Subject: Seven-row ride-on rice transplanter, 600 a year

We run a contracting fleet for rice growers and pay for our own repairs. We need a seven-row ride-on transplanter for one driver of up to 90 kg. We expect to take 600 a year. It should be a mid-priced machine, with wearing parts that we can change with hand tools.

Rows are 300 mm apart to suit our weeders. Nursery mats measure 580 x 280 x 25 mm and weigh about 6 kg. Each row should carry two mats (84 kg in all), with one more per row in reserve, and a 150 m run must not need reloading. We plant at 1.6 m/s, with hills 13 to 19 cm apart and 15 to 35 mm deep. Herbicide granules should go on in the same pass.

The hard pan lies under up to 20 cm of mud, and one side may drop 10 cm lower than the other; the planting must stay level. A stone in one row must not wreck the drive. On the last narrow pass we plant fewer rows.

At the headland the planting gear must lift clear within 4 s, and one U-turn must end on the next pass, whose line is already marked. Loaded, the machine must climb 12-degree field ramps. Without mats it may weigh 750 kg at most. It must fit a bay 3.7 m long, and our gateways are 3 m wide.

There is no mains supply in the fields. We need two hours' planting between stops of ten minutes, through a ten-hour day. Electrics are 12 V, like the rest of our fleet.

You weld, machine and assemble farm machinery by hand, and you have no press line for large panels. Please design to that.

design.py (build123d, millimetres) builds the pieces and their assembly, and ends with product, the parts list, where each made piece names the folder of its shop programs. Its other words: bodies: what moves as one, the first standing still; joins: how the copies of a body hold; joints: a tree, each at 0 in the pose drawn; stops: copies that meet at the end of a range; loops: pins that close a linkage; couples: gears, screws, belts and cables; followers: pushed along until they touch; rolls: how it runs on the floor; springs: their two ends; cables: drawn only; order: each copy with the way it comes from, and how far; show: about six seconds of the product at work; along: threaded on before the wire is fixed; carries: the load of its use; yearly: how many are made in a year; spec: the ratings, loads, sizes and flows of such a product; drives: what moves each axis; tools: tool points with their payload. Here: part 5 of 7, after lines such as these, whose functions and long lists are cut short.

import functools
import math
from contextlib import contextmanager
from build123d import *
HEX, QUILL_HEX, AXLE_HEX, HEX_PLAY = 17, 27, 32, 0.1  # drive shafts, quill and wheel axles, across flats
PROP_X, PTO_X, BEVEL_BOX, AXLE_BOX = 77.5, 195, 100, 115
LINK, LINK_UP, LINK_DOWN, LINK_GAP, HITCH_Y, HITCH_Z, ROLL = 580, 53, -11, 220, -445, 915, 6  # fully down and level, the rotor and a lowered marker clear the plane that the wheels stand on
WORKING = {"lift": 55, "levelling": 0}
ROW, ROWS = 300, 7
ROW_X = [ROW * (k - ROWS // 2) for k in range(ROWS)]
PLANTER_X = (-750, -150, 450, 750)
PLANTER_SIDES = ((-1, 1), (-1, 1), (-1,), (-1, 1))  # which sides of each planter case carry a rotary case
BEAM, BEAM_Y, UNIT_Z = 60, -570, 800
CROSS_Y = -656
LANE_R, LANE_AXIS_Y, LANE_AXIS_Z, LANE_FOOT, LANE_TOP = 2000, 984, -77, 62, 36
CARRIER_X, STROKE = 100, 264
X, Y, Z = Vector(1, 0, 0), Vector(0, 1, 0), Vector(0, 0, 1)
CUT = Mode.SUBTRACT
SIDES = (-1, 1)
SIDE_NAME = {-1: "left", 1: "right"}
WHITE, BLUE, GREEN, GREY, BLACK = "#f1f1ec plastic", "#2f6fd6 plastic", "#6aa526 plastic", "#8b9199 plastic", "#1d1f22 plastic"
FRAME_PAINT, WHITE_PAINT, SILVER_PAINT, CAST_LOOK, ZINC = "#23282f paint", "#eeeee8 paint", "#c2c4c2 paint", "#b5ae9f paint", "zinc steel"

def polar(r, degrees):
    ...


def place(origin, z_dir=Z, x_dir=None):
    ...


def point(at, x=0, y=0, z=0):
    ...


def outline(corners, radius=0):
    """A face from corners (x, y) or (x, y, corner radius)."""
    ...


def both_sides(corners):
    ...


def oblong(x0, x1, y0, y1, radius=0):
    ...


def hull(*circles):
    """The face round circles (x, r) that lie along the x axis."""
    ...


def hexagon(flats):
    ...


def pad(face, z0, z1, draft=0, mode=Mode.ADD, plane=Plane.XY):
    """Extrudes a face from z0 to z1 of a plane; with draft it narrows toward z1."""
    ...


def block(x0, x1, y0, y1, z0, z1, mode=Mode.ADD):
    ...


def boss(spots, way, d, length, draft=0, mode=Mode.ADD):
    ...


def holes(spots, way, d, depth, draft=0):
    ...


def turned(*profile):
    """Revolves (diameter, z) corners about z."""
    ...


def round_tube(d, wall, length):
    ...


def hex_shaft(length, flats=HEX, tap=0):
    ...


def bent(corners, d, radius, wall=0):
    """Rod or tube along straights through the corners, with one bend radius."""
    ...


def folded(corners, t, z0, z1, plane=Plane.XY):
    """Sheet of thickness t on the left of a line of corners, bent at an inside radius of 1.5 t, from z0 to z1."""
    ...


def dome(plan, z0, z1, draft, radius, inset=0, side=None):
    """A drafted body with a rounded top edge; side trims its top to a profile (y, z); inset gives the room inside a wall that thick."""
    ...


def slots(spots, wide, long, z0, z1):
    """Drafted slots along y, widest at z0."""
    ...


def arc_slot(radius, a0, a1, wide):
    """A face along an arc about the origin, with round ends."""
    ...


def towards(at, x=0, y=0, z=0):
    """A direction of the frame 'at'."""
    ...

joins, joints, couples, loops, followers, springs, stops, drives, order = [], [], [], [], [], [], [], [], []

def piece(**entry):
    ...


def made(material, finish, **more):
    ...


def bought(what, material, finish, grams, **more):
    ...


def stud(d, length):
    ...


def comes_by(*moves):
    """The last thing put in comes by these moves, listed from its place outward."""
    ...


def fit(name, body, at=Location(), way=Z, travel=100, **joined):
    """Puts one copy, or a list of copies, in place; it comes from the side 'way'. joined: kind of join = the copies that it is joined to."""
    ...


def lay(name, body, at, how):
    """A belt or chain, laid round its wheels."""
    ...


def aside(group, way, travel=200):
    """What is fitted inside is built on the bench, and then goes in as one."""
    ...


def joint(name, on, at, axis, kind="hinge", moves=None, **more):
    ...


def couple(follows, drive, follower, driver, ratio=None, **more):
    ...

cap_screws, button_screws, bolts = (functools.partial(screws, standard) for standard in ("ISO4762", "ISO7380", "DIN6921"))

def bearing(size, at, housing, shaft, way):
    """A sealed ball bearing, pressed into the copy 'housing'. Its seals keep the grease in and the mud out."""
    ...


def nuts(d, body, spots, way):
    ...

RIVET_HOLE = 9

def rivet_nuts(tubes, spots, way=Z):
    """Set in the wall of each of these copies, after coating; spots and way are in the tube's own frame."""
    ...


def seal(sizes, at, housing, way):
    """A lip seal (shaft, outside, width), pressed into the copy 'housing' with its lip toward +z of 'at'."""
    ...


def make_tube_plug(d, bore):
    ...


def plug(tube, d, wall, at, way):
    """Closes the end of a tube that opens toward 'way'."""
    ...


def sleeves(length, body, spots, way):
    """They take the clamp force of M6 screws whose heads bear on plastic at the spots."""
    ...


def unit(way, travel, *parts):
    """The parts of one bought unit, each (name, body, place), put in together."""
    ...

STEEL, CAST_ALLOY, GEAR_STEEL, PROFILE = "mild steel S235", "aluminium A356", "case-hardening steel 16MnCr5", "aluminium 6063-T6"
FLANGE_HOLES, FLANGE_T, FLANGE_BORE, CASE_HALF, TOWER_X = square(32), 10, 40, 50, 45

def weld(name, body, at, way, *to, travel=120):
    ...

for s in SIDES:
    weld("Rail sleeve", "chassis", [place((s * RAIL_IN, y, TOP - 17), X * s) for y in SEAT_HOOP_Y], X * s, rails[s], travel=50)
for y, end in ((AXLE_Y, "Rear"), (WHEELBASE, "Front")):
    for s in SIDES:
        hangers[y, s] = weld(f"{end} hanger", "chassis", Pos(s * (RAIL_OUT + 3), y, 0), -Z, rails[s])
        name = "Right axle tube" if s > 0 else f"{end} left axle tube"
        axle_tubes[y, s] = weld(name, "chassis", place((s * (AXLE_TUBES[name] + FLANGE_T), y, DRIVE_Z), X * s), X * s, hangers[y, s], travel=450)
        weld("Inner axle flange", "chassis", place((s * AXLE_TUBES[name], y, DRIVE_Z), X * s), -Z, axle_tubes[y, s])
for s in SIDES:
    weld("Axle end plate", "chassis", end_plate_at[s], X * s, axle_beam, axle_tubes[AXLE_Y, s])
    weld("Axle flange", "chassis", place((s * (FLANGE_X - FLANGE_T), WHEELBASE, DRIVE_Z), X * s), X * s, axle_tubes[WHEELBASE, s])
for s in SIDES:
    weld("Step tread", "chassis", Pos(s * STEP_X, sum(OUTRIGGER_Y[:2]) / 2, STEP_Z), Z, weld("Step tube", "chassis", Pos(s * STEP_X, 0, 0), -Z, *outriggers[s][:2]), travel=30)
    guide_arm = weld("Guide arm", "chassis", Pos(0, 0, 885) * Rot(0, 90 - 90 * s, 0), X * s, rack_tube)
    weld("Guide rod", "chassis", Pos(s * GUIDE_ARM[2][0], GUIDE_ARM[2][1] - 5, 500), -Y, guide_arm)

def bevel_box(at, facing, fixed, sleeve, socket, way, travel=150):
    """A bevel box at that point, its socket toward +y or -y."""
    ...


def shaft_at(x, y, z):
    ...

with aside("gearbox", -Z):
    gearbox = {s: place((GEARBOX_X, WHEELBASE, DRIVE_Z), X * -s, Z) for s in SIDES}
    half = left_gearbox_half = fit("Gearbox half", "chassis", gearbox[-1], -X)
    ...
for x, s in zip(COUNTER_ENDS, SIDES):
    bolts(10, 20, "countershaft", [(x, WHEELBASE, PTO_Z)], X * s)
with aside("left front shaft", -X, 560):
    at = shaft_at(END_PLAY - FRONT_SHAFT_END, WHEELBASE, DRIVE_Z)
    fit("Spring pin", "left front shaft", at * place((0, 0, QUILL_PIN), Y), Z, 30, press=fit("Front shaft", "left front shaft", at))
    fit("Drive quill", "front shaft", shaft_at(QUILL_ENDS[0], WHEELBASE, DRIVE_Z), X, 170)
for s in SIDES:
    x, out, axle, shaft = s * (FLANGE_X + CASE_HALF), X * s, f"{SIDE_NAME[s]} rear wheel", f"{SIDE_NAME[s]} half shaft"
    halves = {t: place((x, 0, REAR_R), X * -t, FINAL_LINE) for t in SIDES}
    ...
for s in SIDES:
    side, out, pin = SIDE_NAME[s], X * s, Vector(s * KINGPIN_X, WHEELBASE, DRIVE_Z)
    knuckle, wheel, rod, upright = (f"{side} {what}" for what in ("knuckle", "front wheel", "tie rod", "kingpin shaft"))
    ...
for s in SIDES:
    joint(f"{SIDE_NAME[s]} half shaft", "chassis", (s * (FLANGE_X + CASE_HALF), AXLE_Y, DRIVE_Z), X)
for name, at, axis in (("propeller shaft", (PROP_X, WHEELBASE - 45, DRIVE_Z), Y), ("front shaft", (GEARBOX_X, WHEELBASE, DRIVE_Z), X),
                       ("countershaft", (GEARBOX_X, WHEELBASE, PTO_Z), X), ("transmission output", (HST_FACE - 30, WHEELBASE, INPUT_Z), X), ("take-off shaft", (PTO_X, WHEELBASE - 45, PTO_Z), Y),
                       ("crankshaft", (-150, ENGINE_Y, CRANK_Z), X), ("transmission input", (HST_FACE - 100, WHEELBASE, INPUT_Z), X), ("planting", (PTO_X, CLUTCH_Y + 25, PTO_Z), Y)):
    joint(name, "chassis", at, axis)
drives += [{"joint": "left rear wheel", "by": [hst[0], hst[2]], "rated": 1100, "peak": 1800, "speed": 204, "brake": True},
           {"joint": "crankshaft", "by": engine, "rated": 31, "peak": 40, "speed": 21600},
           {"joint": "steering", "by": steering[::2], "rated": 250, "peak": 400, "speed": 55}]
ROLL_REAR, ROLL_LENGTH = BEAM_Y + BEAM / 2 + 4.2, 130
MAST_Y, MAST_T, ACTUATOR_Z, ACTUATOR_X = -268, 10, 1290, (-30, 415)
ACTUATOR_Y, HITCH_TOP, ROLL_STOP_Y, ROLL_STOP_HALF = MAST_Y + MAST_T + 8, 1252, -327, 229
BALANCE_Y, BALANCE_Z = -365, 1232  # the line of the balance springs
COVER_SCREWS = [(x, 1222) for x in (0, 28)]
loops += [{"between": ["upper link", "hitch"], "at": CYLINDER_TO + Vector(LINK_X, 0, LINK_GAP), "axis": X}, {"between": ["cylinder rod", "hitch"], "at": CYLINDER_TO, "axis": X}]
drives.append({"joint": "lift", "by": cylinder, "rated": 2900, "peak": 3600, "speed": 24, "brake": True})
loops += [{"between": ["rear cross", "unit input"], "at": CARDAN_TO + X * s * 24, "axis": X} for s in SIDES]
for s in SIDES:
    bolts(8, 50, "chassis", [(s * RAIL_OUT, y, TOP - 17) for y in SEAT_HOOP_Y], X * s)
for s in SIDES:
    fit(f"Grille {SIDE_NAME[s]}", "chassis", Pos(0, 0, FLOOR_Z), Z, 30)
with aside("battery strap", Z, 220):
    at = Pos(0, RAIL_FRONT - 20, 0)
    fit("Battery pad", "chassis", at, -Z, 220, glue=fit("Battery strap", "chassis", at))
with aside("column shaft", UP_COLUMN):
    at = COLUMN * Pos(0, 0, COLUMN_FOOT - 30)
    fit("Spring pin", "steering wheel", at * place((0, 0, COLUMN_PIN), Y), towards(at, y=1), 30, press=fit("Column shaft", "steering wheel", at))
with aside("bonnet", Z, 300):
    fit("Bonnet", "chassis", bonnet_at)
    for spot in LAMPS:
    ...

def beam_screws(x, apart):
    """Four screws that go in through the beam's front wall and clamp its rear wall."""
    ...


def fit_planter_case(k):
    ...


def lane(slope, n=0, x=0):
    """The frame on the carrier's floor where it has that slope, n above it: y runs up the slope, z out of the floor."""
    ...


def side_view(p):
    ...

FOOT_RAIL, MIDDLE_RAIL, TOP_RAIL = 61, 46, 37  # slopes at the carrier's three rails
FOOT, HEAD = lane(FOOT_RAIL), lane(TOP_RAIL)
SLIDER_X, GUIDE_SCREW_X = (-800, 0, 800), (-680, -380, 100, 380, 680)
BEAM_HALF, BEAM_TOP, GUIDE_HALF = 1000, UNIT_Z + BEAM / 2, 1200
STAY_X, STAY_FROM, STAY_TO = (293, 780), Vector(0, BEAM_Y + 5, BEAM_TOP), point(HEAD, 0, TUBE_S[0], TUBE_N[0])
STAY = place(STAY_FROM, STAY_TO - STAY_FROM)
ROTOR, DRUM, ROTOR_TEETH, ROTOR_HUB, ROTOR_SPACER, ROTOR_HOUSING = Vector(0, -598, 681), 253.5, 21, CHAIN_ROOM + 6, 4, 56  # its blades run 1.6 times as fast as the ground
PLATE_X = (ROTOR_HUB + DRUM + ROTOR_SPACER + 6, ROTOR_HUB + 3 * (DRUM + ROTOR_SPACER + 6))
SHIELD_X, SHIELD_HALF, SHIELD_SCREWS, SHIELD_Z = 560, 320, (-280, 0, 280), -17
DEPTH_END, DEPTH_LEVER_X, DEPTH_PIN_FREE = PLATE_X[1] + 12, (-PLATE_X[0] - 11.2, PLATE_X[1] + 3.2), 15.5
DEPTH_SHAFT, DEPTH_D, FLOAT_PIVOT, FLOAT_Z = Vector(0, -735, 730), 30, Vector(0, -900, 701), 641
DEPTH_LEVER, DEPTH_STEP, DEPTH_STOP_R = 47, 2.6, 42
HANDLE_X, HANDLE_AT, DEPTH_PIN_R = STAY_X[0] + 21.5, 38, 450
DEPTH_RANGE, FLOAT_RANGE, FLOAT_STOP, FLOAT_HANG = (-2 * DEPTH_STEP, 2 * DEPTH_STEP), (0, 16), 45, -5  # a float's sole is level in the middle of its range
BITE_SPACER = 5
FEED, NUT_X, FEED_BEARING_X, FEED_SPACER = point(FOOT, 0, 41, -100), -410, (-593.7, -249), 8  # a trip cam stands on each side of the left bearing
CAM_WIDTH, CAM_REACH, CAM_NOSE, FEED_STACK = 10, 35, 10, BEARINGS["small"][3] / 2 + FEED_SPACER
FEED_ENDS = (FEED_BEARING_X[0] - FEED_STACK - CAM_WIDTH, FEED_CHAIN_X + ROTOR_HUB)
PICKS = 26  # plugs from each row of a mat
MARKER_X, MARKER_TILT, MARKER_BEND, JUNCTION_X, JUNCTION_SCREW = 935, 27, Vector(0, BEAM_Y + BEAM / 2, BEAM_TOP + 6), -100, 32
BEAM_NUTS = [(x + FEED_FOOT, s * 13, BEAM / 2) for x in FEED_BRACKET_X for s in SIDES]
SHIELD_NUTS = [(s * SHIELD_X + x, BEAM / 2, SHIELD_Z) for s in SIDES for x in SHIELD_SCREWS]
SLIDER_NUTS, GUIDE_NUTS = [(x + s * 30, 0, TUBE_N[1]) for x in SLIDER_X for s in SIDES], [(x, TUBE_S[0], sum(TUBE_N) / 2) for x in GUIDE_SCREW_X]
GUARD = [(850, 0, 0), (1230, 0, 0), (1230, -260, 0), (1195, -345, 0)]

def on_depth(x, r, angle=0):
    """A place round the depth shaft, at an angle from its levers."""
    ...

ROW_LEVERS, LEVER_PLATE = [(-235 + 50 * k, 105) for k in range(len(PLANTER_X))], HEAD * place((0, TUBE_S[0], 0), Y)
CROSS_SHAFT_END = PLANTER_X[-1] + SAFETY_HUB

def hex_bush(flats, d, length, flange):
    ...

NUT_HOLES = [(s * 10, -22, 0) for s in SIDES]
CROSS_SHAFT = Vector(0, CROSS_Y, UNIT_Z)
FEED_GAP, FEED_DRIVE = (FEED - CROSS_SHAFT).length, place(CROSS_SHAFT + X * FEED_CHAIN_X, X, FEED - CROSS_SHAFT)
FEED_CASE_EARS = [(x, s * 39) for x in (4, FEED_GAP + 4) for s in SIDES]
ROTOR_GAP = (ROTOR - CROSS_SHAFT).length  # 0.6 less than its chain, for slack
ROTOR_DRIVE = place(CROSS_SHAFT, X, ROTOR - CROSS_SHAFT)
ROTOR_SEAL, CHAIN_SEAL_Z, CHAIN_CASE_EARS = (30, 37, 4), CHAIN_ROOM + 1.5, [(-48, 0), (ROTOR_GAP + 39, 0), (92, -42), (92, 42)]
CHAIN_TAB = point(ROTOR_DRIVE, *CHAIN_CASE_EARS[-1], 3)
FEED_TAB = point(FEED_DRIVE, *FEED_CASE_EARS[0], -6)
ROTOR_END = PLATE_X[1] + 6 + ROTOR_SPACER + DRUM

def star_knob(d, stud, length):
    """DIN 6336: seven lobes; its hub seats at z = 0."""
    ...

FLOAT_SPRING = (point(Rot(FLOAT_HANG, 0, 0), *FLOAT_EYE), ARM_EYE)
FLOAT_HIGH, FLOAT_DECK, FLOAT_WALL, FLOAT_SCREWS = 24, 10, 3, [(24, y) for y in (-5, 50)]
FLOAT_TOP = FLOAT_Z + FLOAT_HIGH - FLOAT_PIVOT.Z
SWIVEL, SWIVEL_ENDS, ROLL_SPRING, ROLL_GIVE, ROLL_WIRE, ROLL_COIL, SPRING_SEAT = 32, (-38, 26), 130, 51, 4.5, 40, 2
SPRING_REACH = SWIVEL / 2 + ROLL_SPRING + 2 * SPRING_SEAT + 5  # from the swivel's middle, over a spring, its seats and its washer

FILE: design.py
@bought("sealed 24-way junction box with roll inclinometer, 5 V", "PBT", BLACK, 140)
def make_junction_box():
    with BuildPart() as part:
        pad(oblong(-JUNCTION_SCREW - 8, JUNCTION_SCREW + 8, -12, 12, 8), 0, 3)
        add(dome(oblong(-23, 23, -28, 28, 6), 0, 36, 0, 3))
        holes([(s * JUNCTION_SCREW, 0, 0) for s in SIDES], Z, 4.5, 3)
    return part.part


@bought("touchless Hall angle sensor 5 V, potted, on a foot", "PBT", BLACK, 45)
def make_float_sensor():
    with BuildPart() as part:
        (x, y0), (_, y1) = FLOAT_SCREWS
        pad(oblong(x - 12, x + 11, y0 - 8, y1 + 8, 4), 0, 3)
        pad(oblong(x - 12, x + 11, y0 + 9, y1 - 9, 3), 0, 18)
        pad(outline([(-9, 1), (20, 1), (10, 6 - FLOAT_TOP, 8), (-9, 6 - FLOAT_TOP, 8)]), x - 12, x - 6, plane=Plane.YZ)  # its head stands on the pivot's axis
        holes([(u, v, 0) for u, v in FLOAT_SCREWS], Z, 5.5, 3)
    return part.part


@bought("magnet 14 x 2.5 for a Hall angle sensor, magnetised across, epoxy-coated", "NdFeB", BLACK, 3)
def make_sensor_magnet():
    with BuildPart() as part:
        boss([(0, 0, 0)], Z, 14, 2.5)
    return part.part


@bought("magnet for a Hall angle sensor, magnetised across, moulded into a ribbed plug for tube 30 x 3", "PA6", BLACK, 5)
def make_magnet_plug():
    return make_tube_plug(DEPTH_D, DEPTH_D - 6)


DEPTH_SENSOR_SCREWS = [(s * 11, 32) for s in SIDES]


@bought("touchless Hall angle sensor 5 V, potted, on a bridge for a shaft's end", "PBT", BLACK, 40)
def make_depth_sensor():
    with BuildPart() as part:
        pad(oblong(-18, 18, 18, 39, 4), 0, 3)
        pad(oblong(-12, 12, 18, 25, 3), 0, 16)
        pad(oblong(-12, 12, -10, 25, 3), 16, 24)
        holes([(x, y, 0) for x, y in DEPTH_SENSOR_SCREWS], Z, 5.5, 3)
    return part.part


@made(STEEL, WHITE_PAINT)
def make_actuator_cover():
    with BuildPart() as part:
        front, top = MAST_Y + MAST_T, ACTUATOR_Z + 78
        folded([(front + 1.5, 1210), (front + 1.5, 1236), (front + 36, 1252), (front + 36, top - 20), (front + 22, top), (MAST_Y - 8, top)], 1.5, -60, 190, Plane.YZ)
        for s in SIDES:  # room for the upper links
            block(s * TOWER_X, s * 200, front, front + 1.5, 1210, 1228, CUT)
        holes([(u, front, z) for u, z in COVER_SCREWS], Y, 6.6, 1.5)
    return part.part


BALANCE_END, BALANCE_KNOB_X, BALANCE_WIRE = 560, STAY_X[1] + 15 + MAST_T, 2.6  # drawn with the knob turned in, on its lug


@bought("star knob 80 on a threaded spindle M10 x 245, with a swivel eye for the spring", "steel and PA6", BLACK, 275, threads=stud(10, BALANCE_KNOB_X - BALANCE_END - 12))
def make_balance_knob():
    with BuildPart() as part:
        star_knob(80, 10, BALANCE_KNOB_X - BALANCE_END)
        holes([(-5, 0, BALANCE_END - BALANCE_KNOB_X + 5)], X, 3.5, 10)
    return part.part


@piece(bought="ISO4032 M10", finish=ZINC)
def make_jam_nut():
    with BuildPart() as part:
        pad(hexagon(16), 0, 8.4)
        holes([(0, 0, 0)], Z, 10, 8.4)
    return part.part


@made("spring steel", ZINC)
def make_balance_spring():
    with BuildPart() as part:
        round_tube(15, BALANCE_WIRE, BALANCE_END - TOWER_X - 6 - BALANCE_WIRE)
    return part.part


with aside("planting frame", -Y, 250):
    beam, guards = fit("Beam", "unit", Pos(0, BEAM_Y, UNIT_Z)), {}
    weld("Roll spindle", "unit", place((0, BEAM_Y + BEAM / 2, UNIT_Z), Y), Y, beam)
    frame_plates = [weld("Frame plate", "unit", Pos(s * x, 0, 0), -Y, beam) for s in SIDES for x in PLATE_X]
    rotor_housings = {s * x: weld("Rotor housing", "unit", place(ROTOR + X * s * x, X * s), X * s, plate, travel=20) for plate, (s, x) in zip(frame_plates, ((s, x) for s in SIDES for x in PLATE_X))}
    weld("Chain case tab", "unit", place(CHAIN_TAB, X), -Z, beam)
    weld("Feed case tab", "unit", place(FEED_TAB, X), -Y, beam)
    slider_tubes = [weld("Slider tube", "unit", FOOT, towards(FOOT, z=1), *frame_plates)]
    stays = {s * x: weld("Stay", "unit", Pos(s * x, 0, 0) * STAY, Z, beam) for s in SIDES for x in STAY_X}
    slider_tubes.append(weld("Slider tube", "unit", HEAD, towards(HEAD, y=1), *stays.values()))
    weld("Row lever plate", "unit", LEVER_PLATE, towards(HEAD, y=-1), slider_tubes[1], travel=40)
    weld("Swivel fork", "unit", Pos(ACTUATOR_X[1], ACTUATOR_Y, ACTUATOR_Z), X, stays[STAY_X[0]], travel=40)
    for s in SIDES:
        weld("Lug", "unit", place((s * (STAY_X[1] + 15), BALANCE_Y, BALANCE_Z), X * s, towards(STAY, y=1)), X * s, stays[s * STAY_X[1]])
        weld("Marker bracket", "unit", Pos(s * MARKER_X, 0, 0), Y, beam)
        at = Pos(0, BEAM_Y - BEAM / 2 - 11, UNIT_Z + 22) * Rot(0, 90 - 90 * s, 0)
        guards[weld("Rail guard", "unit", at, -Y, beam)] = [point(at, *corner) for corner in GUARD]
    depth_shaft = fit("Depth shaft", "depth", place(DEPTH_SHAFT - X * DEPTH_END, X), X, 1700)
    for x in DEPTH_LEVER_X:  # the left lever carries the stop; they keep the shaft in the frame, which is coated with it
        weld("Depth lever", "depth", place(DEPTH_SHAFT + X * x, X) * Rot(0, 0, DEPTH_LEVER), Z, depth_shaft)
        comes_by(on_depth(0, 50) - DEPTH_SHAFT, (0, 0, -200))
    handle_at = place(DEPTH_SHAFT + X * HANDLE_X, X) * Rot(0, 0, HANDLE_AT)
    depth_gate = weld("Depth gate", "unit", handle_at, X, stays[STAY_X[0]])
    weld("Depth handle", "depth", handle_at, towards(handle_at, 1), depth_shaft)
    comes_by(towards(handle_at, 18, 10), X * 60, towards(handle_at, 95, 50), towards(handle_at, 400))
    weld("Float arm", "depth", [Pos(DEPTH_SHAFT + X * (x - 4)) for x in PLANTER_X], -Z, depth_shaft, travel=60)
    plug(depth_shaft, DEPTH_D, 3, DEPTH_SHAFT + X * DEPTH_END, X)
    fit("Magnet plug", "depth", place(DEPTH_SHAFT - X * DEPTH_END, -X), -X, 15, press=depth_shaft)
    for guard, corners in guards.items():
        for end, before in (corners[:2], corners[:-3:-1]):
            plug(guard, 22, 2, end, end - before)
    rivet_nuts([beam], BEAM_NUTS)
    rivet_nuts([beam], SHIELD_NUTS, Y)
    rivet_nuts(slider_tubes, SLIDER_NUTS)
    rivet_nuts(slider_tubes[:1], GUIDE_NUTS, -Y)
    unit_bevel = bevel_box((PTO_X, CROSS_Y, UNIT_Z), 1, "unit", "cross shaft", "unit input", -Y)
    beam_screws(PTO_X, 28)
spindle_end = Vector(0, ROLL_REAR + ROLL_LENGTH + 0.2, UNIT_Z)
fit("Axle washer", "unit", place(spindle_end, Y), -Z, 300)
bolts(12, 25, "unit", [spindle_end + Y * 5], Y)
comes_by(Y * 25.2, Z * -300)
joint("levelling", "hitch", (0, ROLL_REAR + 15, UNIT_Z), Y, moves="unit", range=[-ROLL, ROLL], after={"lift": WORKING["lift"]})  # it levels in work; nearer the pan, the controller gives it less roll

fit("Junction box", "unit", Pos(JUNCTION_X, BEAM_Y, BEAM_TOP))
button_screws(4, 8, "unit", [(JUNCTION_X + s * JUNCTION_SCREW, BEAM_Y, BEAM_TOP + 3) for s in SIDES], Z)
fit("Row lever", "unit", [LEVER_PLATE * Pos(*spot) for spot in ROW_LEVERS], towards(HEAD, y=1), 40)
fit("Panel nut", "unit", [LEVER_PLATE * Pos(*spot, -8) for spot in ROW_LEVERS], towards(HEAD, y=-1), 30)
eyes = [Vector(x, ACTUATOR_Y, ACTUATOR_Z) for x in ACTUATOR_X]
on_rod = lambda x, way=X: place(eyes[1] + X * x, way, Z)
with aside("roll drive", Y, 80):
    actuator = unit(Y, 80, ("Roll actuator", "actuator", place(eyes[0], X, Z)), ("Actuator rod", "actuator rod", on_rod(-SPRING_REACH, -X)))
    fit("Rod washer", "actuator rod", on_rod(-SPRING_REACH), X, 20)
    fit("Spring rod", "actuator rod", on_rod(5 - SPRING_REACH), X, 20)
    for s in SIDES:
        if s > 0:
            fit("Swivel", "swivel", Pos(eyes[1]), X, 150)
        ends = [s * (SWIVEL / 2 + SPRING_SEAT + d) for d in (0, ROLL_SPRING)]
        (first, start), (second, end) = list(zip(("swivel", "actuator rod"), ends))[::s]
        fit("Spring seat", first, on_rod(start), X, 320)
        springs.append({"copy": fit("Roll spring", "actuator rod", on_rod(start), X, 320), "from": [first, eyes[1] + X * start], "to": [second, eyes[1] + X * end]})
        fit("Spring seat", second, on_rod(end, -X), X, 320)
    fit("Rod washer", "actuator rod", on_rod(SPRING_REACH - 5), X, 20)
    bolts(12, 330, "actuator rod", [eyes[1] + X * SPRING_REACH], X)
comes_by(Z * -35, Y * 100)
fit("Shoulder screw", "hitch", place(eyes[0] - Y * 8, Y), Y, 35)
for y, s in zip(SWIVEL_ENDS, SIDES):
    fit("Pivot screw", "swivel", place(eyes[1] + Y * y, Y * s), Y * s, 15)
fit("Actuator cover", "hitch", Location(), Y, 60)
bolts(6, 12, "hitch", [(u, MAST_Y + MAST_T + 1.5, z) for u, z in COVER_SCREWS], Y)
joint("actuator", "hitch", eyes[0], Y)
joint("actuator rod", "actuator", eyes[0] + X * 170, X, "slide")
joint("swivel", "actuator rod", eyes[1], X, "slide", range=[-ROLL_GIVE, ROLL_GIVE], holds_by="load")
loops.append({"between": ["swivel", "unit"], "at": eyes[1] + Y * (SWIVEL_ENDS[1] + 2), "axis": Y})
drives.append({"joint": "levelling", "by": actuator, "rated": 390, "peak": 480, "speed": 2.3, "brake": True})
for s in SIDES:
    ends = [Vector(s * x, BALANCE_Y, BALANCE_Z) for x in (TOWER_X + 6 + BALANCE_WIRE / 2, BALANCE_END - BALANCE_WIRE / 2, BALANCE_KNOB_X)]
    fit("Balance knob", "unit", place(ends[2], X * s), X * s, 260)  # turned out, it pulls its spring tighter, and the nut locks it
    fit("Jam nut", "unit", place((s * (STAY_X[1] + 15), BALANCE_Y, BALANCE_Z), X * -s), X * -s, 260)
    springs.append({"copy": fit("Balance spring", "hitch", place(ends[0], X * s), -Y, 60), "from": ["hitch", ends[0]], "to": ["unit", ends[1]]})


def fit_chain_drive(what, body, case, driver, drive, gap, ears):
    """A chain from the cross shaft to that body, in its case."""
    with aside(f"{body} chain case", -Y, 60):
        for s in SIDES:
            at = drive * Rot(90 - 90 * s, 0, 0)
            if s > 0:
                wheels = fit("Rotor sprocket", body, place(point(drive, gap), X), X, 30), fit(driver, "cross shaft", place(drive.position, X), X, 30)
                chain = lay(f"{what} chain", "unit", drive, "opened")
            half = fit(case, "unit", at, X * s, 30)
            for x in (0, gap):
                seal(ROTOR_SEAL, at * Pos(x, 0, CHAIN_SEAL_Z), half, X * s)
        button_screws(5, 12, "unit", [point(drive, *p, 3) for p in ears], X)
        nuts(5, "unit", [point(drive, *p, -3) for p in ears], -X)
    return wheels, chain


# Feed screw, and its chain from the cross shaft
nut_at, trip_cams = lane(FOOT_RAIL, 0, NUT_X + CARRIER_X) * Pos(0, 41, -100), {}
with aside("feed screw", Z, 150):
    feed_screw = unit(Z, 100, ("Feed screw", "feed screw", place(FEED, X)), ("Feed nut", "carrier", nut_at))
    trip_cams[1] = fit("Trip cam", "feed screw", place(FEED + X * (FEED_BEARING_X[0] + FEED_STACK), X), -X, 60)
    fit("Feed spacer", "feed screw", place(FEED + X * (FEED_BEARING_X[0] + FEED_STACK), -X), -X, 60)
    for x, s in zip(FEED_BEARING_X, SIDES):  # each housing's shoulder takes the carrier's thrust one way
        with aside(f"feed bracket {SIDE_NAME[s]}", X * s, 80):
            housing = weld("Rotor housing", "unit", place(FEED + X * x, X * s), X * s, fit("Feed bracket", "unit", Pos(x - 3, BEAM_Y, BEAM_TOP)), travel=20)
            bearing("small", place(FEED + X * (x - 6), X), housing, "feed screw", X * s)
        fit("Feed spacer", "feed screw", place(FEED + X * (x + s * FEED_STACK), X * -s), X * s, 60)
    trip_cams[-1] = fit("Trip cam", "feed screw", place(FEED + X * FEED_ENDS[0], X), -X, 20)
    bolts(10, 20, "feed screw", [FEED + X * FEED_ENDS[0]], -X)
bolts(6, 20, "unit", [(x, BEAM_Y + y, BEAM_TOP + 6) for x, y, _ in BEAM_NUTS], Z)
feed_wheels, feed_chain = fit_chain_drive("Feed", "feed screw", "Feed case half", "Rotor sprocket", FEED_DRIVE, FEED_GAP, FEED_CASE_EARS[1:])
comes_by(X * 36, Z * 45, Y * 25, Z * 250)
button_screws(5, 16, "unit", [FEED_TAB + X * 9], X)
nuts(5, "unit", [FEED_TAB], -X)
bolts(10, 20, "feed screw", [FEED + X * FEED_ENDS[1]], X)
joint("feed screw", "unit", FEED + X * FEED_BEARING_X[1], X)
couple("feed screw", "cross shaft", *feed_wheels, belt=feed_chain)

# Floats on the depth shaft
depth_stop = cap_screws(6, 8, "depth", [on_depth(DEPTH_LEVER_X[0] + 8, DEPTH_STOP_R)], X)[0]
comes_by(X * 20, Y * -300)
depth_sensor_at = place(DEPTH_SHAFT - X * (PLATE_X[1] + 3), -X, -Y)
fit("Depth sensor", "unit", depth_sensor_at, -X, 30)
button_screws(5, 10, "unit", [point(depth_sensor_at, x, y, 3) for x, y in DEPTH_SENSOR_SCREWS], -X)
pin_at = handle_at * Pos(DEPTH_PIN_R, 0, 8) * Rot(0, 0, 90)
depth_pin = fit("Depth pin", "depth pin", pin_at, X, 60)
joint("depth pin", "depth", pin_at.position, X, "slide", range=[0, DEPTH_PIN_FREE], comes_out=True)
joint("depth", "unit", DEPTH_SHAFT + X * PLATE_X[0], X, range=list(DEPTH_RANGE), after={"depth pin": DEPTH_PIN_FREE}, holds_by=[depth_pin, depth_gate])  # held in five steps, not anywhere in its range
stops += [{"joint": "depth", "at": a, "between": [depth_stop, frame_plates[0]]} for a in DEPTH_RANGE]
float_at = [Pos(FLOAT_PIVOT + X * (x + 0.1)) * Rot(FLOAT_HANG, 0, 0) for x in PLANTER_X]
for k, (x, at, rows) in enumerate(zip(PLANTER_X, float_at, PLANTER_SIDES), 1):
    body, pivot, up = f"float {k}", FLOAT_PIVOT + X * x, towards(at, z=1)
    bracket = fit("Float bracket", body, at, X, 60)
    pins = fit("Pivot screw", "depth", [place(pivot + Y * d, X) for d in (0, FLOAT_STOP)], X, 15)
    with aside(body, -up, 120):
        shell = fit("Float" if len(rows) == 2 else "One row float", body, at * Pos(0, 0, FLOAT_TOP - FLOAT_DECK))
        fit("Sealed rivet nut", body, [at * Pos(u, v, FLOAT_TOP) for u, v in FLOAT_SCREWS], up, 20, crimp=shell)
    if k == 2:  # the middle float feels the mud: the controller adds the depth shaft's angle to the float's, and works the lift to keep the sum at what the dial asks
        fit("Sensor magnet", "depth", place(pivot + X * 8, X), X, 15, glue=pins[0])
        fit("Float sensor", body, at * Pos(0, 0, FLOAT_TOP + 4), up)
    button_screws(5, 16 if k == 2 else 12, body, [point(at, u, v, FLOAT_TOP + (7 if k == 2 else 4)) for u, v in FLOAT_SCREWS], up)
    ends = [pivot + end for end in FLOAT_SPRING]
    springs.append({"copy": fit("Float spring", "depth", place(ends[0], ends[1] - ends[0]), Z, 40), "from": [body, ends[0]], "to": ["depth", ends[1]]})
    joint(body, "depth", pivot + X * 2, X, range=list(FLOAT_RANGE), holds_by="load")
    stops += [{"joint": body, "at": a, "between": [bracket, pins[1]]} for a in FLOAT_RANGE]

# Cross shaft, with the planter cases and the levelling rotor that it drives
planter_cases = [fit_planter_case(k) for k in range(len(PLANTER_X))]
rotor_wheels, rotor_chain = fit_chain_drive("Rotor", "rotor", "Chain case half", "Rotor drive sprocket", ROTOR_DRIVE, ROTOR_GAP, CHAIN_CASE_EARS[:-1])
comes_by(X * -15, Z * -80, Y * 50, Z * -250)
button_screws(5, 16, "unit", [CHAIN_TAB + X * 3], X)
comes_by(X * 40, Z * -200)
nuts(5, "unit", [CHAIN_TAB - X * 6], -X)
fit("Cross shaft", "cross shaft", shaft_at(-CROSS_SHAFT_END, CROSS_Y, UNIT_Z), X, 1900)
for s in SIDES:
    bolts(10, 20, "cross shaft", [CROSS_SHAFT + X * s * CROSS_SHAFT_END], X * s)
    comes_by(X * s * 120)
joint("unit input", "unit", (PTO_X, CROSS_Y + 45, UNIT_Z), Y)
joint("cross shaft", "unit", CROSS_SHAFT + X * PTO_X, X)
couple("cross shaft", "unit input", *unit_bevel, 1, unit=True)

for s in SIDES:
    reach = 6 + ROTOR_SPACER
    for x in PLATE_X:
        bearing("small", place(ROTOR + X * s * (x - 6), X * s), rotor_housings[s * x], "rotor", X * s)
        for t in SIDES:
            fit("Rotor spacer", "rotor", place(ROTOR + X * (s * x + t * 6), X * t), X * t, 15)
    for x in (ROTOR_HUB, PLATE_X[0] + reach, PLATE_X[0] + reach + DRUM, PLATE_X[1] + reach):
        fit("Rotor drum", "rotor", place(ROTOR + X * s * (x + DRUM / 2), X), -Z, 150)
fit("Rotor shaft", "rotor", place(ROTOR - X * ROTOR_END, X), X, 2200)
for s in SIDES:
    bolts(10, 20, "rotor", [ROTOR + X * s * ROTOR_END], X * s)
joint("rotor", "unit", ROTOR + X * PLATE_X[0], X)
couple("rotor", "cross shaft", *rotor_wheels, belt=rotor_chain)
fit("Mud shield", "unit", [Pos(s * SHIELD_X, BEAM_Y + BEAM / 2, UNIT_Z + SHIELD_Z) for s in SIDES], Y, 30)
bolts(6, 16, "unit", [(x, BEAM_Y + y + 1.5, UNIT_Z + z) for x, y, z in SHIELD_NUTS], Y)
comes_by(Y * 50, Z * -250)

for at in (FOOT, HEAD):
    fit("Slider", "unit", [at * Pos(x, 0, 0) for x in SLIDER_X], towards(at, z=1), 40)
    spots = [point(at, x + s * 30, 0, -25) for x in SLIDER_X for s in SIDES]
    sleeves(18, "unit", spots, towards(at, z=1))
    button_screws(6, 30, "unit", spots, towards(at, z=1))
fit("Guide rail", "unit", FOOT, Z, 200)
comes_by(towards(FOOT, y=-1), towards(FOOT, z=200))
fit("Bite spacer", "unit", [FOOT * place(p, -Y) for p in GUIDE_NUTS])
comes_by(towards(FOOT, z=-25), Z * -40, Y * -400)
button_screws(6, 30, "unit", [point(FOOT, x, s - BITE_SPACER - 4, n) for x, s, n in GUIDE_NUTS], towards(FOOT, y=-1))


# ------------------------------------------------------------------ seedling carrier
LANE_MID = (LANE_FOOT + LANE_TOP) / 2
DIVIDER_X = [x - ROW / 2 for x in ROW_X] + [ROW_X[-1] + ROW / 2]
POST_DIVIDERS, LEVER_DIVIDERS = (0, 1, 2, 3, 5, 6, 7), (1, 2)
CARRIER_HALF, LANE_SCREW_X, MAT_N = DIVIDER_X[-1] + 2, 115, 6
PLATE_NUTS = [(NUT_X + x, 15, -16.5) for x in (-20, 60)]
ROLLER_SLOPES, ROLLER_N, ROLLER_R, ROLLER_HEX, BELT_OFFSET, BELT_WIDE = (59, 51), -21.5, 18, 12, 65, 60
ROLLER_GAP = (lane(ROLLER_SLOPES[0], ROLLER_N).position - lane(ROLLER_SLOPES[1], ROLLER_N).position).length
EXTENSION_KINK, EXTENSION_FOOT, EXTENSION_LONG = 9, 42, 228
EXTENSION = HEAD * Pos(0, EXTENSION_FOOT, 0) * Rot(EXTENSION_KINK, 0, 0)
COVER_MID, COVER_HALF, COVER_SCREW_STEP = 48.6, 12.8, 8.6
BAR_N, FITTING_N, FITTING_SLOPES, CHANNEL_WIDE = 168, 148, (47.1, 59.7, 60.7), 42
BAR = lane(MIDDLE_RAIL, BAR_N)
LEVER_REST, LEVER_SWING, LEVER_STOP, LEVER_NOSE, LEVER_SPRING = -110, 56, 26, Vector(18.5, 7), 50  # seen from the lower roller, along and out of the lane
LEVER_REACH, LEVER_T, SPRING_WAY, FREEWHEEL_WIDE = 58, 8, polar(1, -10), 16
ROLLER_FROM = FREEWHEEL_WIDE + 5.3  # from the middle of a rib
# The lever's stop is clamped in a slot of the rib: its ends and its middle give steps of 18, 13 and 8, to match the bite
FEED_TRIM = math.degrees(BITE_SPACER / (ROLLER_R + 1.5))
STOP_SCREW, SPRING_SCREW = polar(LEVER_STOP, LEVER_REST + LEVER_SWING), LEVER_NOSE + SPRING_WAY * (LEVER_SPRING + 3.5)
MAT_ROD = [(0, 0, -5), (0, 0, -30), *(point(BAR.inverse() * lane(slope, 46)) for slope in (49, 60))]


def arc(slope, n=0, s=0, mid=LANE_MID):
    """A point of the lanes' side view, seen from where their slope is 'mid'."""
    return side_view(point(lane(mid).inverse() * lane(slope, n), y=s))


def band(slopes, n0, n1, mid=LANE_MID):
    rims = [[Vector(arc(slope, n, mid=mid)) for slope in (slopes[0], sum(slopes) / 2, slopes[1])] for n in (n0, n1)]
    return Face(Wire([*(Edge.make_three_point_arc(*rim) for rim in rims), *(Edge.make_line(rims[0][k], rims[1][k]) for k in (0, 2))]))


def slotted_rail(room, slot):
    pad(outline(both_sides([(room / 2, -10.5), (room / 2, -30), (slot / 2, -30), (slot / 2, -33), (15, -33), (15, -3.06)])), -CARRIER_HALF, CARRIER_HALF, plane=Plane.YZ)
    holes([(x + s * LANE_SCREW_X, 0, -3) for x in ROW_X for s in SIDES], -Z, 5, 7.5)


@made(PROFILE, "aluminium")
def make_carrier_rail():
    with BuildPart() as part:
        slotted_rail(22, 12)
        holes(PLATE_NUTS, -Y, RIVET_HOLE, 4)
    return part.part


@made(PROFILE, "aluminium")
def make_top_rail():
    """The foot rail alone guides the carrier: this one floats 2.3 each way on its sliders, for the scatter of two welded frames."""
    with BuildPart() as part:
        slotted_rail(25, 16)
    return part.part


@made("aluminium 5052-H32", "aluminium")
def make_carrier_rib():
    with BuildPart() as part:
        pad(band((FOOT_RAIL + 0.3, TOP_RAIL - 0.3), -40, 28), -2, 2, plane=Plane.YZ)
        for slope in (FOOT_RAIL, MIDDLE_RAIL, TOP_RAIL):
            pad(outline([arc(slope, n, s) for s, n in ((-15.1, -50), (15.1, -50), (15.1, -3.06), (-15.1, -3.06))]), -2, 2, mode=CUT, plane=Plane.YZ)
        holes([(-2, *arc(slope, ROLLER_N)) for slope in ROLLER_SLOPES], X, 18.1, 4)
    return part.part


@made("aluminium 5052-H32", "aluminium")
def make_post_rib():
    with BuildPart() as part:
        add(make_carrier_rib())
        tall = [(22, 20, 0), (14, BAR_N + 8, 3), (5.1, BAR_N + 8, 0), (5.1, BAR_N - 5, 5), (-5.1, BAR_N - 5, 5), (-5.1, BAR_N + 8, 0), (-14, BAR_N + 8, 3), (-14, FITTING_N + 10, 3), (-52, FITTING_N + 10, 8), (-52, FITTING_N - 10, 8), (-16, FITTING_N - 22, 10), (-22, 20, 0)]
        low = [(20, 20, 0), (14, 110, 20), (29, FITTING_N + 10, 8), (-29, FITTING_N + 10, 8), (-14, 110, 20), (-20, 20, 0)]
        ear = [(-6, -36, 0), (0, -54, 6), (22, -54, 8), (34, -36, 0)]
        for slope, corners in ((ROLLER_SLOPES[0], ear), (MIDDLE_RAIL, tall), (sum(FITTING_SLOPES[1:]) / 2, low)):
            pad(outline([(*arc(slope, n, s), r) for s, n, r in corners]), -2, 2, plane=Plane.YZ)
        holes([(-2, *arc(slope, FITTING_N)) for slope in FITTING_SLOPES] + [(-2, *arc(MIDDLE_RAIL, BAR_N - 17))], X, 6.6, 4)
        holes([(-2, *arc(COVER_MID + k * COVER_SCREW_STEP)) for k in (-1, 0, 1)] + [(-2, *arc(ROLLER_SLOPES[0], ROLLER_N + SPRING_SCREW.Y, SPRING_SCREW.X))], X, 4, 4)
        stop_at = LEVER_REST + LEVER_SWING + ROLLER_SLOPES[0] - LANE_MID
        pad(Pos(*arc(ROLLER_SLOPES[0], ROLLER_N)) * arc_slot(LEVER_STOP, stop_at - FEED_TRIM, stop_at + FEED_TRIM, 5.2), -2, 2, mode=CUT, plane=Plane.YZ)
    return part.part


@made("aluminium 5052-H32", "aluminium")
def make_drive_plate():
    with BuildPart() as part:
        pad(outline([(-34, -6, 4), (-34, -26, 8), (-19, -54, 10), (-19, -110, 6), (19, -110, 6), (19, -70, 10), (74, -26, 8), (74, -6, 4)]), -19, -15, plane=Plane.XZ)
        holes([(x, 15, -100) for x, _, _ in NUT_HOLES] + [(x - NUT_X, s, n) for x, s, n in PLATE_NUTS], Y, 6.6, 4)
    return part.part


@made(PROFILE, "aluminium")
def make_belt_roller():
    with BuildPart() as part:
        boss([(0, 0, ROLLER_FROM)], Z, 2 * ROLLER_R, ROW - ROLLER_FROM - 2.2)
        pad(hexagon(ROLLER_HEX + 0.2), 0, ROW, mode=CUT)
        holes([polar(12, 30 + 60 * k) for k in range(6)], Z, 7, ROW)
        holes([polar(ROLLER_R, 60 * k) for k in range(6)], Z, 5, ROW)  # flutes, which shed the mud and grip the belt
    return part.part


@made("aluminium 6061-T6", "aluminium")
def make_roller_shaft():
    with BuildPart() as part:
        hex_shaft(2 * CARRIER_HALF + ROLLER_FROM - 2, ROLLER_HEX, 6)
    return part.part


@bought("flanged plain bush, hexagon bore 12 x 18 x 4, acetal", "acetal", BLACK, 10)
def make_roller_bush():
    with BuildPart() as part:
        hex_bush(ROLLER_HEX, 17.9, 4.2, ROLLER_FROM - 2.3)
    return part.part


@bought("plain bush, hexagon bore 12 x 18 x 4, acetal", "acetal", BLACK, 1)
def make_short_bush():
    with BuildPart() as part:
        boss([(0, 0, -2)], Z, 17.9, 4)
        pad(hexagon(ROLLER_HEX + HEX_PLAY), -2, 2, mode=CUT)
    return part.part


FREEWHEEL = "one-way roller clutch HF2016, 20 x 26 x 16, 28 N m, on a hub with hexagon bore 12, sealed"


@bought(FREEWHEEL, "steel", "steel", 30)
def make_freewheel_hub():
    with BuildPart() as part:
        turned((0, 2.2), (20, 2.2), (20, FREEWHEEL_WIDE + 2.3), (25, FREEWHEEL_WIDE + 2.3), (25, ROLLER_FROM - 0.2), (0, ROLLER_FROM - 0.2))
        pad(hexagon(ROLLER_HEX + HEX_PLAY), 0, ROLLER_FROM, mode=CUT)
    return part.part


@bought(FREEWHEEL, "steel", "steel", 20)
def make_freewheel_ring():
    with BuildPart() as part:
        turned((20, 2.3), (26.05, 2.3), (26.05, FREEWHEEL_WIDE + 2.3), (20, FREEWHEEL_WIDE + 2.3))
    return part.part


@made("steel C45", ZINC)
def make_feed_lever():
    """At each end of the carrier's stroke a trip cam strikes its hardened flank, and its freewheel moves the mats down by one plug."""
    with BuildPart() as part:
        pad(Rot(0, 0, LEVER_REST) * hull((0, 17), (LEVER_REACH, 4)), 0, LEVER_T)
        pad(arc_slot(LEVER_STOP - 1, LEVER_REST + 3, LEVER_REST + LEVER_SWING, 20), 0, LEVER_T)
        pad(oblong(0, LEVER_NOSE.X, 0, LEVER_NOSE.Y + 3, 1), 0, LEVER_T)
        pad(arc_slot(LEVER_STOP, LEVER_REST, LEVER_REST + LEVER_SWING, 8.7), 0, LEVER_T, mode=CUT)
        holes([(0, 0, 0)], Z, 26, LEVER_T)
        holes([LEVER_NOSE - X * 2.5], Z, 2, LEVER_T)  # for the spring's hook
    return part.part


@made("stainless steel 304", "stainless steel")
def make_lever_spring():
    with BuildPart() as part:
        round_tube(5, 0.7, LEVER_SPRING - 0.4)
    return part.part


WINDOW_HALF, WINDOW_PAST = BELT_WIDE / 2 + 3, 1.1  # a belt's window in the lane: half its width, and degrees of the lane past each roller, where the cleats dive
CLEAT = 13  # its tip stands 2 above the lane's ribs in the middle of the run, and 6 at the rollers


@bought("endless cleated elastic feed belt 60 x 3, 645 long, stretched 3 % on its rollers", "rubber", "black rubber", 225)
def make_mat_belt():
    with BuildPart() as part:
        pad(hull((0, ROLLER_R + 3), (ROLLER_GAP, ROLLER_R + 3)), -BELT_WIDE / 2, BELT_WIDE / 2)
        with Locations(*[(k * ROLLER_GAP / 9, s * (ROLLER_R + 2.5 + CLEAT / 2)) for k in range(10) for s in SIDES]):
            Box(5, CLEAT + 1, BELT_WIDE)
        pad(hull((0, ROLLER_R), (ROLLER_GAP, ROLLER_R)), -BELT_WIDE, BELT_WIDE, mode=CUT)
    return part.part


def along_lane(section):
    """A section (x, n) lofted along the lanes' arc."""
    return Solid.make_loft([(Plane.XZ * section).rotate(Axis((0, 0, -LANE_R), X), a).outer_wire() for a in range(-15, 16, 3)])


@made("PP", WHITE)
def make_lane():
    with BuildPart() as part:
        for x in (0, -22, 22, -104, 104, -126, 126):  # ribs that the mats slide on
            add(along_lane(outline([(x - 1.1, -1), (x + 1.1, -1), (x + 0.9, MAT_N), (x - 0.9, MAT_N)])))
        pad(oblong(-200, 200, -500, arc(TOP_RAIL + 0.7)[0]), -70, 10, 2, Mode.INTERSECT)
        add(along_lane(outline(both_sides([(140.6, 0), (141.3, 35), (143.3, 35), (144, -3)]))))
        pad(oblong(-200, 200, arc(LANE_FOOT - 0.2)[0], arc(LANE_TOP)[0]), -60, 40, 1, Mode.INTERSECT)
        for s in SIDES:
            pad(oblong(s * BELT_OFFSET - WINDOW_HALF, s * BELT_OFFSET + WINDOW_HALF, arc(ROLLER_SLOPES[0] + WINDOW_PAST)[0], arc(ROLLER_SLOPES[1] - WINDOW_PAST)[0], 4), 4, -42, 1.5, CUT)
        holes([(s * LANE_SCREW_X, arc(slope, -1.5)[0], -60) for s in SIDES for slope in (FOOT_RAIL, TOP_RAIL)], Z, 6.5, 30)
    return part.part


def extension_side(low, high):
    """The side view of an extension between two heights: its foot lies on the lane."""
    foot = lambda s, n: side_view(point(EXTENSION.inverse() * HEAD, 0, s, n))
    knee = lambda n: (n * math.tan(math.radians(EXTENSION_KINK / 2)), n)
    return outline([foot(-40, low), knee(low), (EXTENSION_LONG + 40, low), (EXTENSION_LONG + 40, high), knee(high), foot(-40, high)])


STRUT_NOSE = side_view(point(EXTENSION.inverse() * HEAD, 0, 15.2, -24))  # where the ribs under an extension butt against the top rail


@made("PP", BLUE)
def make_extension():
    with BuildPart() as part:
        pad(extension_side(0, 3), -140, 140, plane=Plane.YZ)
        pad(oblong(-138, 138, 4, EXTENSION_LONG, 24), 1, -11)
        pad(outline(both_sides([(138, -12 - EXTENSION_FOOT, 6), (138, EXTENSION_LONG, 24)])), 14, -11, 1, Mode.INTERSECT)
        pad(oblong(-100, 100, -70, -3, 2), -1, 16, 1, CUT)  # two tabs are left on the lane
        pad(oblong(-134.5, 134.5, -5, EXTENSION_LONG - 3.5, 21), -11, 0, 1, CUT)
        with BuildPart(mode=Mode.PRIVATE) as rib:
            y, z = STRUT_NOSE
            pad(oblong(-1.5, 1.5, -50, EXTENSION_LONG - 2), 0.5, -35, 0.7)
            pad(outline([(y, z), (y + 1, z - 10), (20, z - 10), (EXTENSION_LONG, -8), (EXTENSION_LONG, 1), (-2, 1)]), -2, 2, mode=Mode.INTERSECT, plane=Plane.YZ)
        add([Pos(32 * k, 0, 0) * rib.part for k in range(-3, 4)])  # one under each bar
        slots([(32 * k + 16, y) for k in range(-4, 4) for y in (58, 168)], 19, 98, -0.1, 3.1)
        holes([(s * LANE_SCREW_X, point(EXTENSION.inverse() * HEAD, z=1.5).Y, 0) for s in SIDES], Z, 6.5, 14)
    return part.part


COVER_NOTCHES = [arc(COVER_MID + s * (COVER_MID - MIDDLE_RAIL), 40, mid=COVER_MID) for s in SIDES]  # in its upper edge, at the retainer's post; the cover fits either side


def side_cover_body(inset):
    edge = lambda n: [(*arc(COVER_MID - COVER_HALF, n, mid=COVER_MID), 22), (*arc(COVER_MID - COVER_HALF / 2, n + 12.5, mid=COVER_MID), 1700)]
    return dome(outline(both_sides(edge(-41)[::-1] + edge(38))), 0, 40, 4, 14, inset)


@made("PP", "#5b8fe8 plastic")
def make_side_cover():
    with BuildPart() as part:
        add(side_cover_body(0))
        add(side_cover_body(2.5), mode=CUT)
        spots = [Vector(arc(COVER_MID + k * COVER_SCREW_STEP, mid=COVER_MID)) for k in (-1, 0, 1)]
        boss([p + Z * 39 for p in spots], -Z, 18.6, 39, 1.5)
        holes([p + Z * 40 for p in spots], -Z, 14, 37.5, 1.5)
        holes(spots, Z, 5.5, 3)
        for spot in COVER_NOTCHES:
            pad(Pos(*spot) * oblong(-22, 22, -14, 14), 0, 10, 10, CUT)
    return part.part


@made(STEEL, SILVER_PAINT)
def make_retainer_bar():
    with BuildPart() as part:
        boss([(0, 0, -CARRIER_HALF - 6)], Z, 10, 2 * CARRIER_HALF + 12)
    return part.part


@made(STEEL, SILVER_PAINT)
def make_mat_rod():
    with BuildPart() as part:
        bent(MAT_ROD, 5, 20)
    return part.part


@made("aluminium 6061-T6", WHITE_PAINT)
def make_bar_clamp():
    with BuildPart() as part:
        block(-12.5, 12.5, -15, 15, -26, 17)
        holes([(-12.5, 0, 0)], X, 10.2, 25)
        holes([(-12.5, 0, -17)], X, 6, 25)
        holes([(0, 0, 17)], -Z, 6, 14)
    return part.part


@bought("star knob 32, M6x16 stud, DIN 6336", "PA6", BLACK, 15, threads=stud(6, 16))
def make_clamp_knob():
    with BuildPart() as part:
        star_knob(32, 6, 16)
    return part.part


CHANNEL_ENDS = [lane(slope, FITTING_N).position for slope in FITTING_SLOPES[1::-1]]
CHANNEL_HOLES = (CHANNEL_ENDS[1] - CHANNEL_ENDS[0]).length


@made(STEEL, WHITE_PAINT)
def make_stopper_channel():
    with BuildPart() as part:
        folded([(0, 22), (0, -14), (CHANNEL_WIDE, -14), (CHANNEL_WIDE, 22)], 1.5, -CHANNEL_HOLES - 12, 22, Plane.XZ)
        holes([(0, y, 0) for y in (0, CHANNEL_HOLES)], X, 6.6, 1.5)
    return part.part


@made(STEEL, WHITE_PAINT)
def make_channel_bridge():
    with BuildPart() as part:
        pad(oblong(-3, CHANNEL_WIDE + 3, -13, 13, 3), 22, 24)
    return part.part


@made(STEEL, SILVER_PAINT)
def make_rest_bracket():
    with BuildPart() as part:
        folded([(0, 12), (0, -24), (56, -24)], 3, -18, 18, Plane.XZ)
        holes([(0, 0, 0)], X, 6.6, 3)
    return part.part


@made(STEEL, SILVER_PAINT)
def make_rest_cup():
    with BuildPart() as part:
        turned((22, 0), (30, 0), (30, 38), (44, 50), (44, 60), (38, 60), (38, 54), (22, 40))
    return part.part


@bought("eye bolt M6 x 13, eye 20, DIN 580", "steel", ZINC, 50, threads=stud(6, 13))
def make_fold_eye():
    with BuildPart() as part:
        turned((0, -13), (6, -13), (6, 0), (20, 0), (16, 6), (0, 6))
        with Locations(Pos(0, 0, 19) * Rot(90, 0, 0)):
            Torus(14, 4)
    return part.part


@made("aluminium 5052-H32", WHITE_PAINT)
def make_mat_stopper():
    with BuildPart() as part:
        folded([(0, -12), (0, 20), (4 - ROW, 20), (4 - ROW, -12)], 3, -30, 40, Plane.XZ)
        for k in range(4):
            pad(oblong(-236 + 56 * k, -224 + 56 * k, 4, 45, 5), 15, 21, mode=CUT)
        holes([(0, 0, 0)], -X, 6.6, ROW)
    return part.part


def seedlings(spot, start, end, height):
    """Rows of leaves on a mat; spot(s, n) maps a place along the mat to its side view."""
    rows = []
    for k, x in enumerate((-129, -110, -91, -72, -48, -29, -10, 10, 29, 48, 72, 91, 110, 129)):
        tall, count = height * (1 - 0.36 * (x / 130) ** 2), round((end - start) / 27)
        step, tips = (end - start - 24) / count, []
        for i in range(count):
            s, wave = start + 16 + i * step, math.sin(7 * i + 3 * k * k)
            top = min(tall * (0.9 + 0.1 * wave), 80 + 1.5 * min(s - start, end - s))
            tips += [spot(s + step * (0.55 + 0.35 * math.cos(5 * i + 2 * k)), top), spot(s + step, 0.55 * top)]
        root = [spot(end - 8 - (end - start - 20) * i / 8, 22) for i in range(9)]
        rows.append(Solid.extrude(Plane.YZ.offset(x - 8.25) * outline([*tips, *root]), X * 16.5))
    add(rows)


ARC_RUN = LANE_R * math.radians(LANE_FOOT - TOP_RAIL) + EXTENSION_FOOT


def on_lane(s, n):
    """A place s along the lane and its extension, n above them."""
    if s <= ARC_RUN:
        return arc(LANE_FOOT - math.degrees(s / LANE_R), n)
    return side_view(point(lane(LANE_MID).inverse() * EXTENSION * Pos(0, s - ARC_RUN, 0) * Rot(-EXTENSION_KINK, 0, 0), z=n))


def lane_mats(end):
    """Seedling mats, end to end, from the foot of a lane."""
    knee = min(end, ARC_RUN - 20)
    beyond = [on_lane(ARC_RUN + 1, 7), on_lane(end, 3.1), on_lane(end, 30), on_lane(ARC_RUN + 10, 30)] if end > knee else []
    soil = [Edge.make_three_point_arc(*(on_lane(s, n) for s in (10, knee / 2, knee))) for n in (MAT_N, 30)]
    soil += [Edge.make_line(on_lane(10, MAT_N), on_lane(10, 30)), *Wire.make_polygon([on_lane(knee, MAT_N), *beyond, on_lane(knee, 30)], close=False).edges()]
    pad(Face(Wire.combine(soil)[0]), -138.5, 138.5, plane=Plane.YZ)
    for s in SIDES:  # where the belts' cleats press into the roots
        pad(band((ROLLER_SLOPES[0] + 0.2, ROLLER_SLOPES[1] - 0.2), 0, ROLLER_N + ROLLER_R + 3.2 + CLEAT), s * BELT_OFFSET - BELT_WIDE / 2, s * BELT_OFFSET + BELT_WIDE / 2, mode=CUT, plane=Plane.YZ)
    seedlings(on_lane, 12, end, 158)


@bought("two mats of rice seedlings 280 x 580", "soil and leaves", GREEN, 11000, prop=True)
def make_full_mats():
    with BuildPart() as part:
        lane_mats(1130)
    return part.part


@bought("one and a half mats of rice seedlings", "soil and leaves", GREEN, 8200, prop=True)
def make_used_mats():
    with BuildPart() as part:
        lane_mats(850)
    return part.part


@bought("one and a quarter mats of rice seedlings", "soil and leaves", GREEN, 7000, prop=True)
def make_low_mats():
    with BuildPart() as part:
        lane_mats(770)
    return part.part


def on_carrier(slope, n=0, x=0):
    return lane(slope, n, CARRIER_X + x)


OUT = towards(lane(LANE_MID), z=1)
with aside("carrier frame", X, 2400):
    carrier_rails = [fit("Carrier rail", "carrier", on_carrier(FOOT_RAIL))]
    ribs = [weld("Post rib" if k in POST_DIVIDERS else "Carrier rib", "carrier", on_carrier(LANE_MID, 0, x), towards(FOOT, z=1), carrier_rails[0]) for k, x in enumerate(DIVIDER_X)]
    carrier_rails += [weld(name, "carrier", on_carrier(slope), -towards(lane(slope), z=1), *ribs) for name, slope in (("Carrier rail", MIDDLE_RAIL), ("Top rail", TOP_RAIL))]
    rivet_nuts(carrier_rails[:1], PLATE_NUTS, Y)
fit("Drive plate", "carrier", on_carrier(FOOT_RAIL, 0, NUT_X), towards(FOOT, z=1), 150)
bolts(6, 16, "carrier", [point(FOOT, CARRIER_X + x, s + 4, n) for x, s, n in PLATE_NUTS], towards(FOOT, y=1))
bolts(6, 12, "carrier", [point(nut_at, x, y - 4, z) for x, y, z in NUT_HOLES], towards(FOOT, y=-1))
comes_by(towards(FOOT, y=-20), X * -20, Z * -65, Y * -400)
joint("carrier", "unit", point(FOOT, 0, 0, -30), X, "slide", range=[-STROKE / 2 - CARRIER_X, STROKE / 2 - CARRIER_X])
couple("carrier", "feed screw", *feed_screw[::-1], STROKE / (PICKS / 2) / 360, unit=True)


def fit_feed_lever(k):
    body, foot = f"feed lever {k}", on_carrier(ROLLER_SLOPES[0], ROLLER_N, DIVIDER_X[k])
    at = place(foot.position, X, towards(foot, y=1))
    fit("Short bush", "mat feed", place(foot.position, X), X, 15)
    with aside(body, X, 100):
        ring = unit(X, 20, ("Freewheel hub", "mat feed", place(foot.position, X)), ("Freewheel ring", body, at))[1]
        lever = fit("Feed lever", body, at * Pos(0, 0, 2.3), -X, 20, press=ring)
    comes_by(X * 3, towards(foot, z=300))
    stop = cap_screws(5, 12, "carrier", [point(at, *(STOP_SCREW + Z * 2))], X)[0]
    nuts(5, "carrier", [point(at, *(STOP_SCREW - Z * 2))], -X)
    cap_screws(4, 5, "carrier", [point(at, *(SPRING_SCREW + Z * 2))], X)
    ends = [point(at, *(LEVER_NOSE + SPRING_WAY * d + Z * 5)) for d in (0.4, LEVER_SPRING)]
    springs.append({"copy": fit("Lever spring", "carrier", place(ends[0], ends[1] - ends[0]), X, 100), "from": [body, ends[0]], "to": ["carrier", ends[1]]})
    joint(body, "carrier", point(at, z=5), X, range=[0, LEVER_SWING])
    stops.extend({"joint": body, "at": a, "between": [lever, stop]} for a in (0, LEVER_SWING))
    followers.append({"joint": body, "between": [lever, trip_cams[SIDES[LEVER_DIVIDERS.index(k)]]], "toward": -1})


rollers = {}
for body, slope in zip(("mat feed", "upper rollers"), ROLLER_SLOPES):
    roller_at = lambda x, way=X: place(on_carrier(slope, ROLLER_N, x).position, way)
    for k, x in enumerate(DIVIDER_X):
        if body == "mat feed" and k in LEVER_DIVIDERS:
            fit_feed_lever(k)
        else:
            fit("Roller bush", body, roller_at(x + 2.1, -X), X, 15)
    rollers[body] = fit("Belt roller", body, [roller_at(x) for x in DIVIDER_X[:-1]], OUT, 100)
    joint(body, "carrier", roller_at(DIVIDER_X[3]).position, X)
belt_line = [lane(slope, ROLLER_N).position for slope in ROLLER_SLOPES]
mat_belts = [lay("Mat belt", "carrier", place(belt_line[0] + X * (CARRIER_X + x + s * BELT_OFFSET), X, belt_line[1] - belt_line[0]), "wound") for x in ROW_X for s in SIDES]
for body, start in zip(rollers, belt_line):
    ends = [start + X * (CARRIER_X + x) for x in (-CARRIER_HALF - 0.1, CARRIER_HALF + ROLLER_FROM - 2.1)]
    fit("Roller shaft", body, place(ends[0], X), X, 2150)
    for end, s in zip(ends, SIDES):
        bolts(6, 12, body, [end], X * s)
couple("upper rollers", "mat feed", rollers["upper rollers"][0], rollers["mat feed"][0], belt=mat_belts[0])

lanes = fit("Lane", "carrier", [on_carrier(LANE_MID, 0, x) for x in ROW_X], OUT, 200)
fit("Extension", "carrier", [Pos(CARRIER_X + x, 0, 0) * EXTENSION for x in ROW_X], towards(HEAD, z=1), 60)
comes_by(towards(HEAD, y=25), towards(HEAD, z=60))
for slope, n in ((FOOT_RAIL, 0), (TOP_RAIL, 3)):
    button_screws(5, 12, "carrier", [on_carrier(slope, n, x + s * LANE_SCREW_X).position for x in ROW_X for s in SIDES], towards(lane(slope), z=1))
for s in SIDES:
    fit("Side cover", "carrier", place(on_carrier(COVER_MID, 0, s * CARRIER_HALF).position, X * s, towards(lane(COVER_MID), y=s)), X * s, 60)
    button_screws(4, 8, "carrier", [on_carrier(COVER_MID + k * COVER_SCREW_STEP, 0, s * (CARRIER_HALF + 2.5)).position for k in (-1, 0, 1)], X * s)
    comes_by(X * s * 50)

for name, xs in (("Low mats", ROW_X[:1]), ("Used mats", ROW_X[1:4:2]), ("Full mats", [ROW_X[2], *ROW_X[4:]])):
    for x in xs:
        fit(name, "carrier", on_carrier(LANE_MID, 0, x), OUT, 300, rests=lanes[ROW_X.index(x)])

for slope in FITTING_SLOPES[::2]:
    at = on_carrier(slope, FITTING_N, DIVIDER_X[0] + 2)
    with aside(f"fold rest at {slope}", towards(at, z=1), 80):
        weld("Rest cup", "carrier", at * Pos(36, 0, -21), towards(at, z=1), fit("Rest bracket", "carrier", at))
    bolts(6, 16, "carrier", [point(at, -4)], -X)
    nuts(6, "carrier", [point(at, 3)], X)
    comes_by(X * 9.5, towards(at, y=math.copysign(45, LANE_MID - slope)), towards(at, z=100))
at = on_carrier(FITTING_SLOPES[1], FITTING_N, DIVIDER_X[2])
fit("Fold eye", "carrier", at * place((2, 0, 0), X, Z), X, 20)
nuts(6, "carrier", [point(at, -2)], -X)
at = on_carrier(FITTING_SLOPES[2], FITTING_N, DIVIDER_X[-1] - 2)
fit("Mat stopper", "carrier", at, OUT, 80)
for x, s in ((0, 1), (4 - ROW, -1)):
    bolts(6, 16, "carrier", [point(at, x + 4 * s)], X * s)
    nuts(6, "carrier", [point(at, x - 3 * s)], X * -s)
at = place(CHANNEL_ENDS[0] + X * (CARRIER_X + DIVIDER_X[1] + 2), X.cross(CHANNEL_ENDS[1] - CHANNEL_ENDS[0]))
with aside("stopper channel", OUT, 80):
    weld("Channel bridge", "carrier", [at * Pos(0, y, 0) for y in (25, 105, 190, 270, 390)], OUT, fit("Stopper channel", "carrier", at))
bolts(6, 16, "carrier", [point(at, -4, y) for y in (0, CHANNEL_HOLES)], -X)
nuts(6, "carrier", [point(at, 1.5, y) for y in (0, CHANNEL_HOLES)], X)

# The retainer bar, with two rods over each lane; its clamps are threaded on before the rods are welded
bar_at = Pos(CARRIER_X, 0, 0) * BAR
clamps = [(DIVIDER_X[k], side) for k, side in ((0, 1), (1, -1), (3, -1), (5, -1), (7, -1))]
clamp_x = sorted([x + 14.5 * side for x, side in clamps] + [DIVIDER_X[1] + 62])
with aside("retainer", towards(BAR, z=1), 260):
    bar = fit("Retainer bar", "carrier", place(bar_at.position, X))
    for x in clamp_x:
        fit("Bar clamp", "carrier", bar_at * Pos(x, 0, 0), X, 2200)
    weld("Mat rod", "carrier", [bar_at * Pos(x + s * 60, 0, 0) for x in ROW_X for s in SIDES], towards(BAR, z=-1), bar, travel=30)
    fit("Clamp knob", "carrier", [bar_at * Pos(x, 0, 21) for x in clamp_x], towards(BAR, z=1), 25)
for x, side in clamps:
    bolts(6, 12, "carrier", [point(bar_at, x - 2 * side, 0, -17)], X * -side)
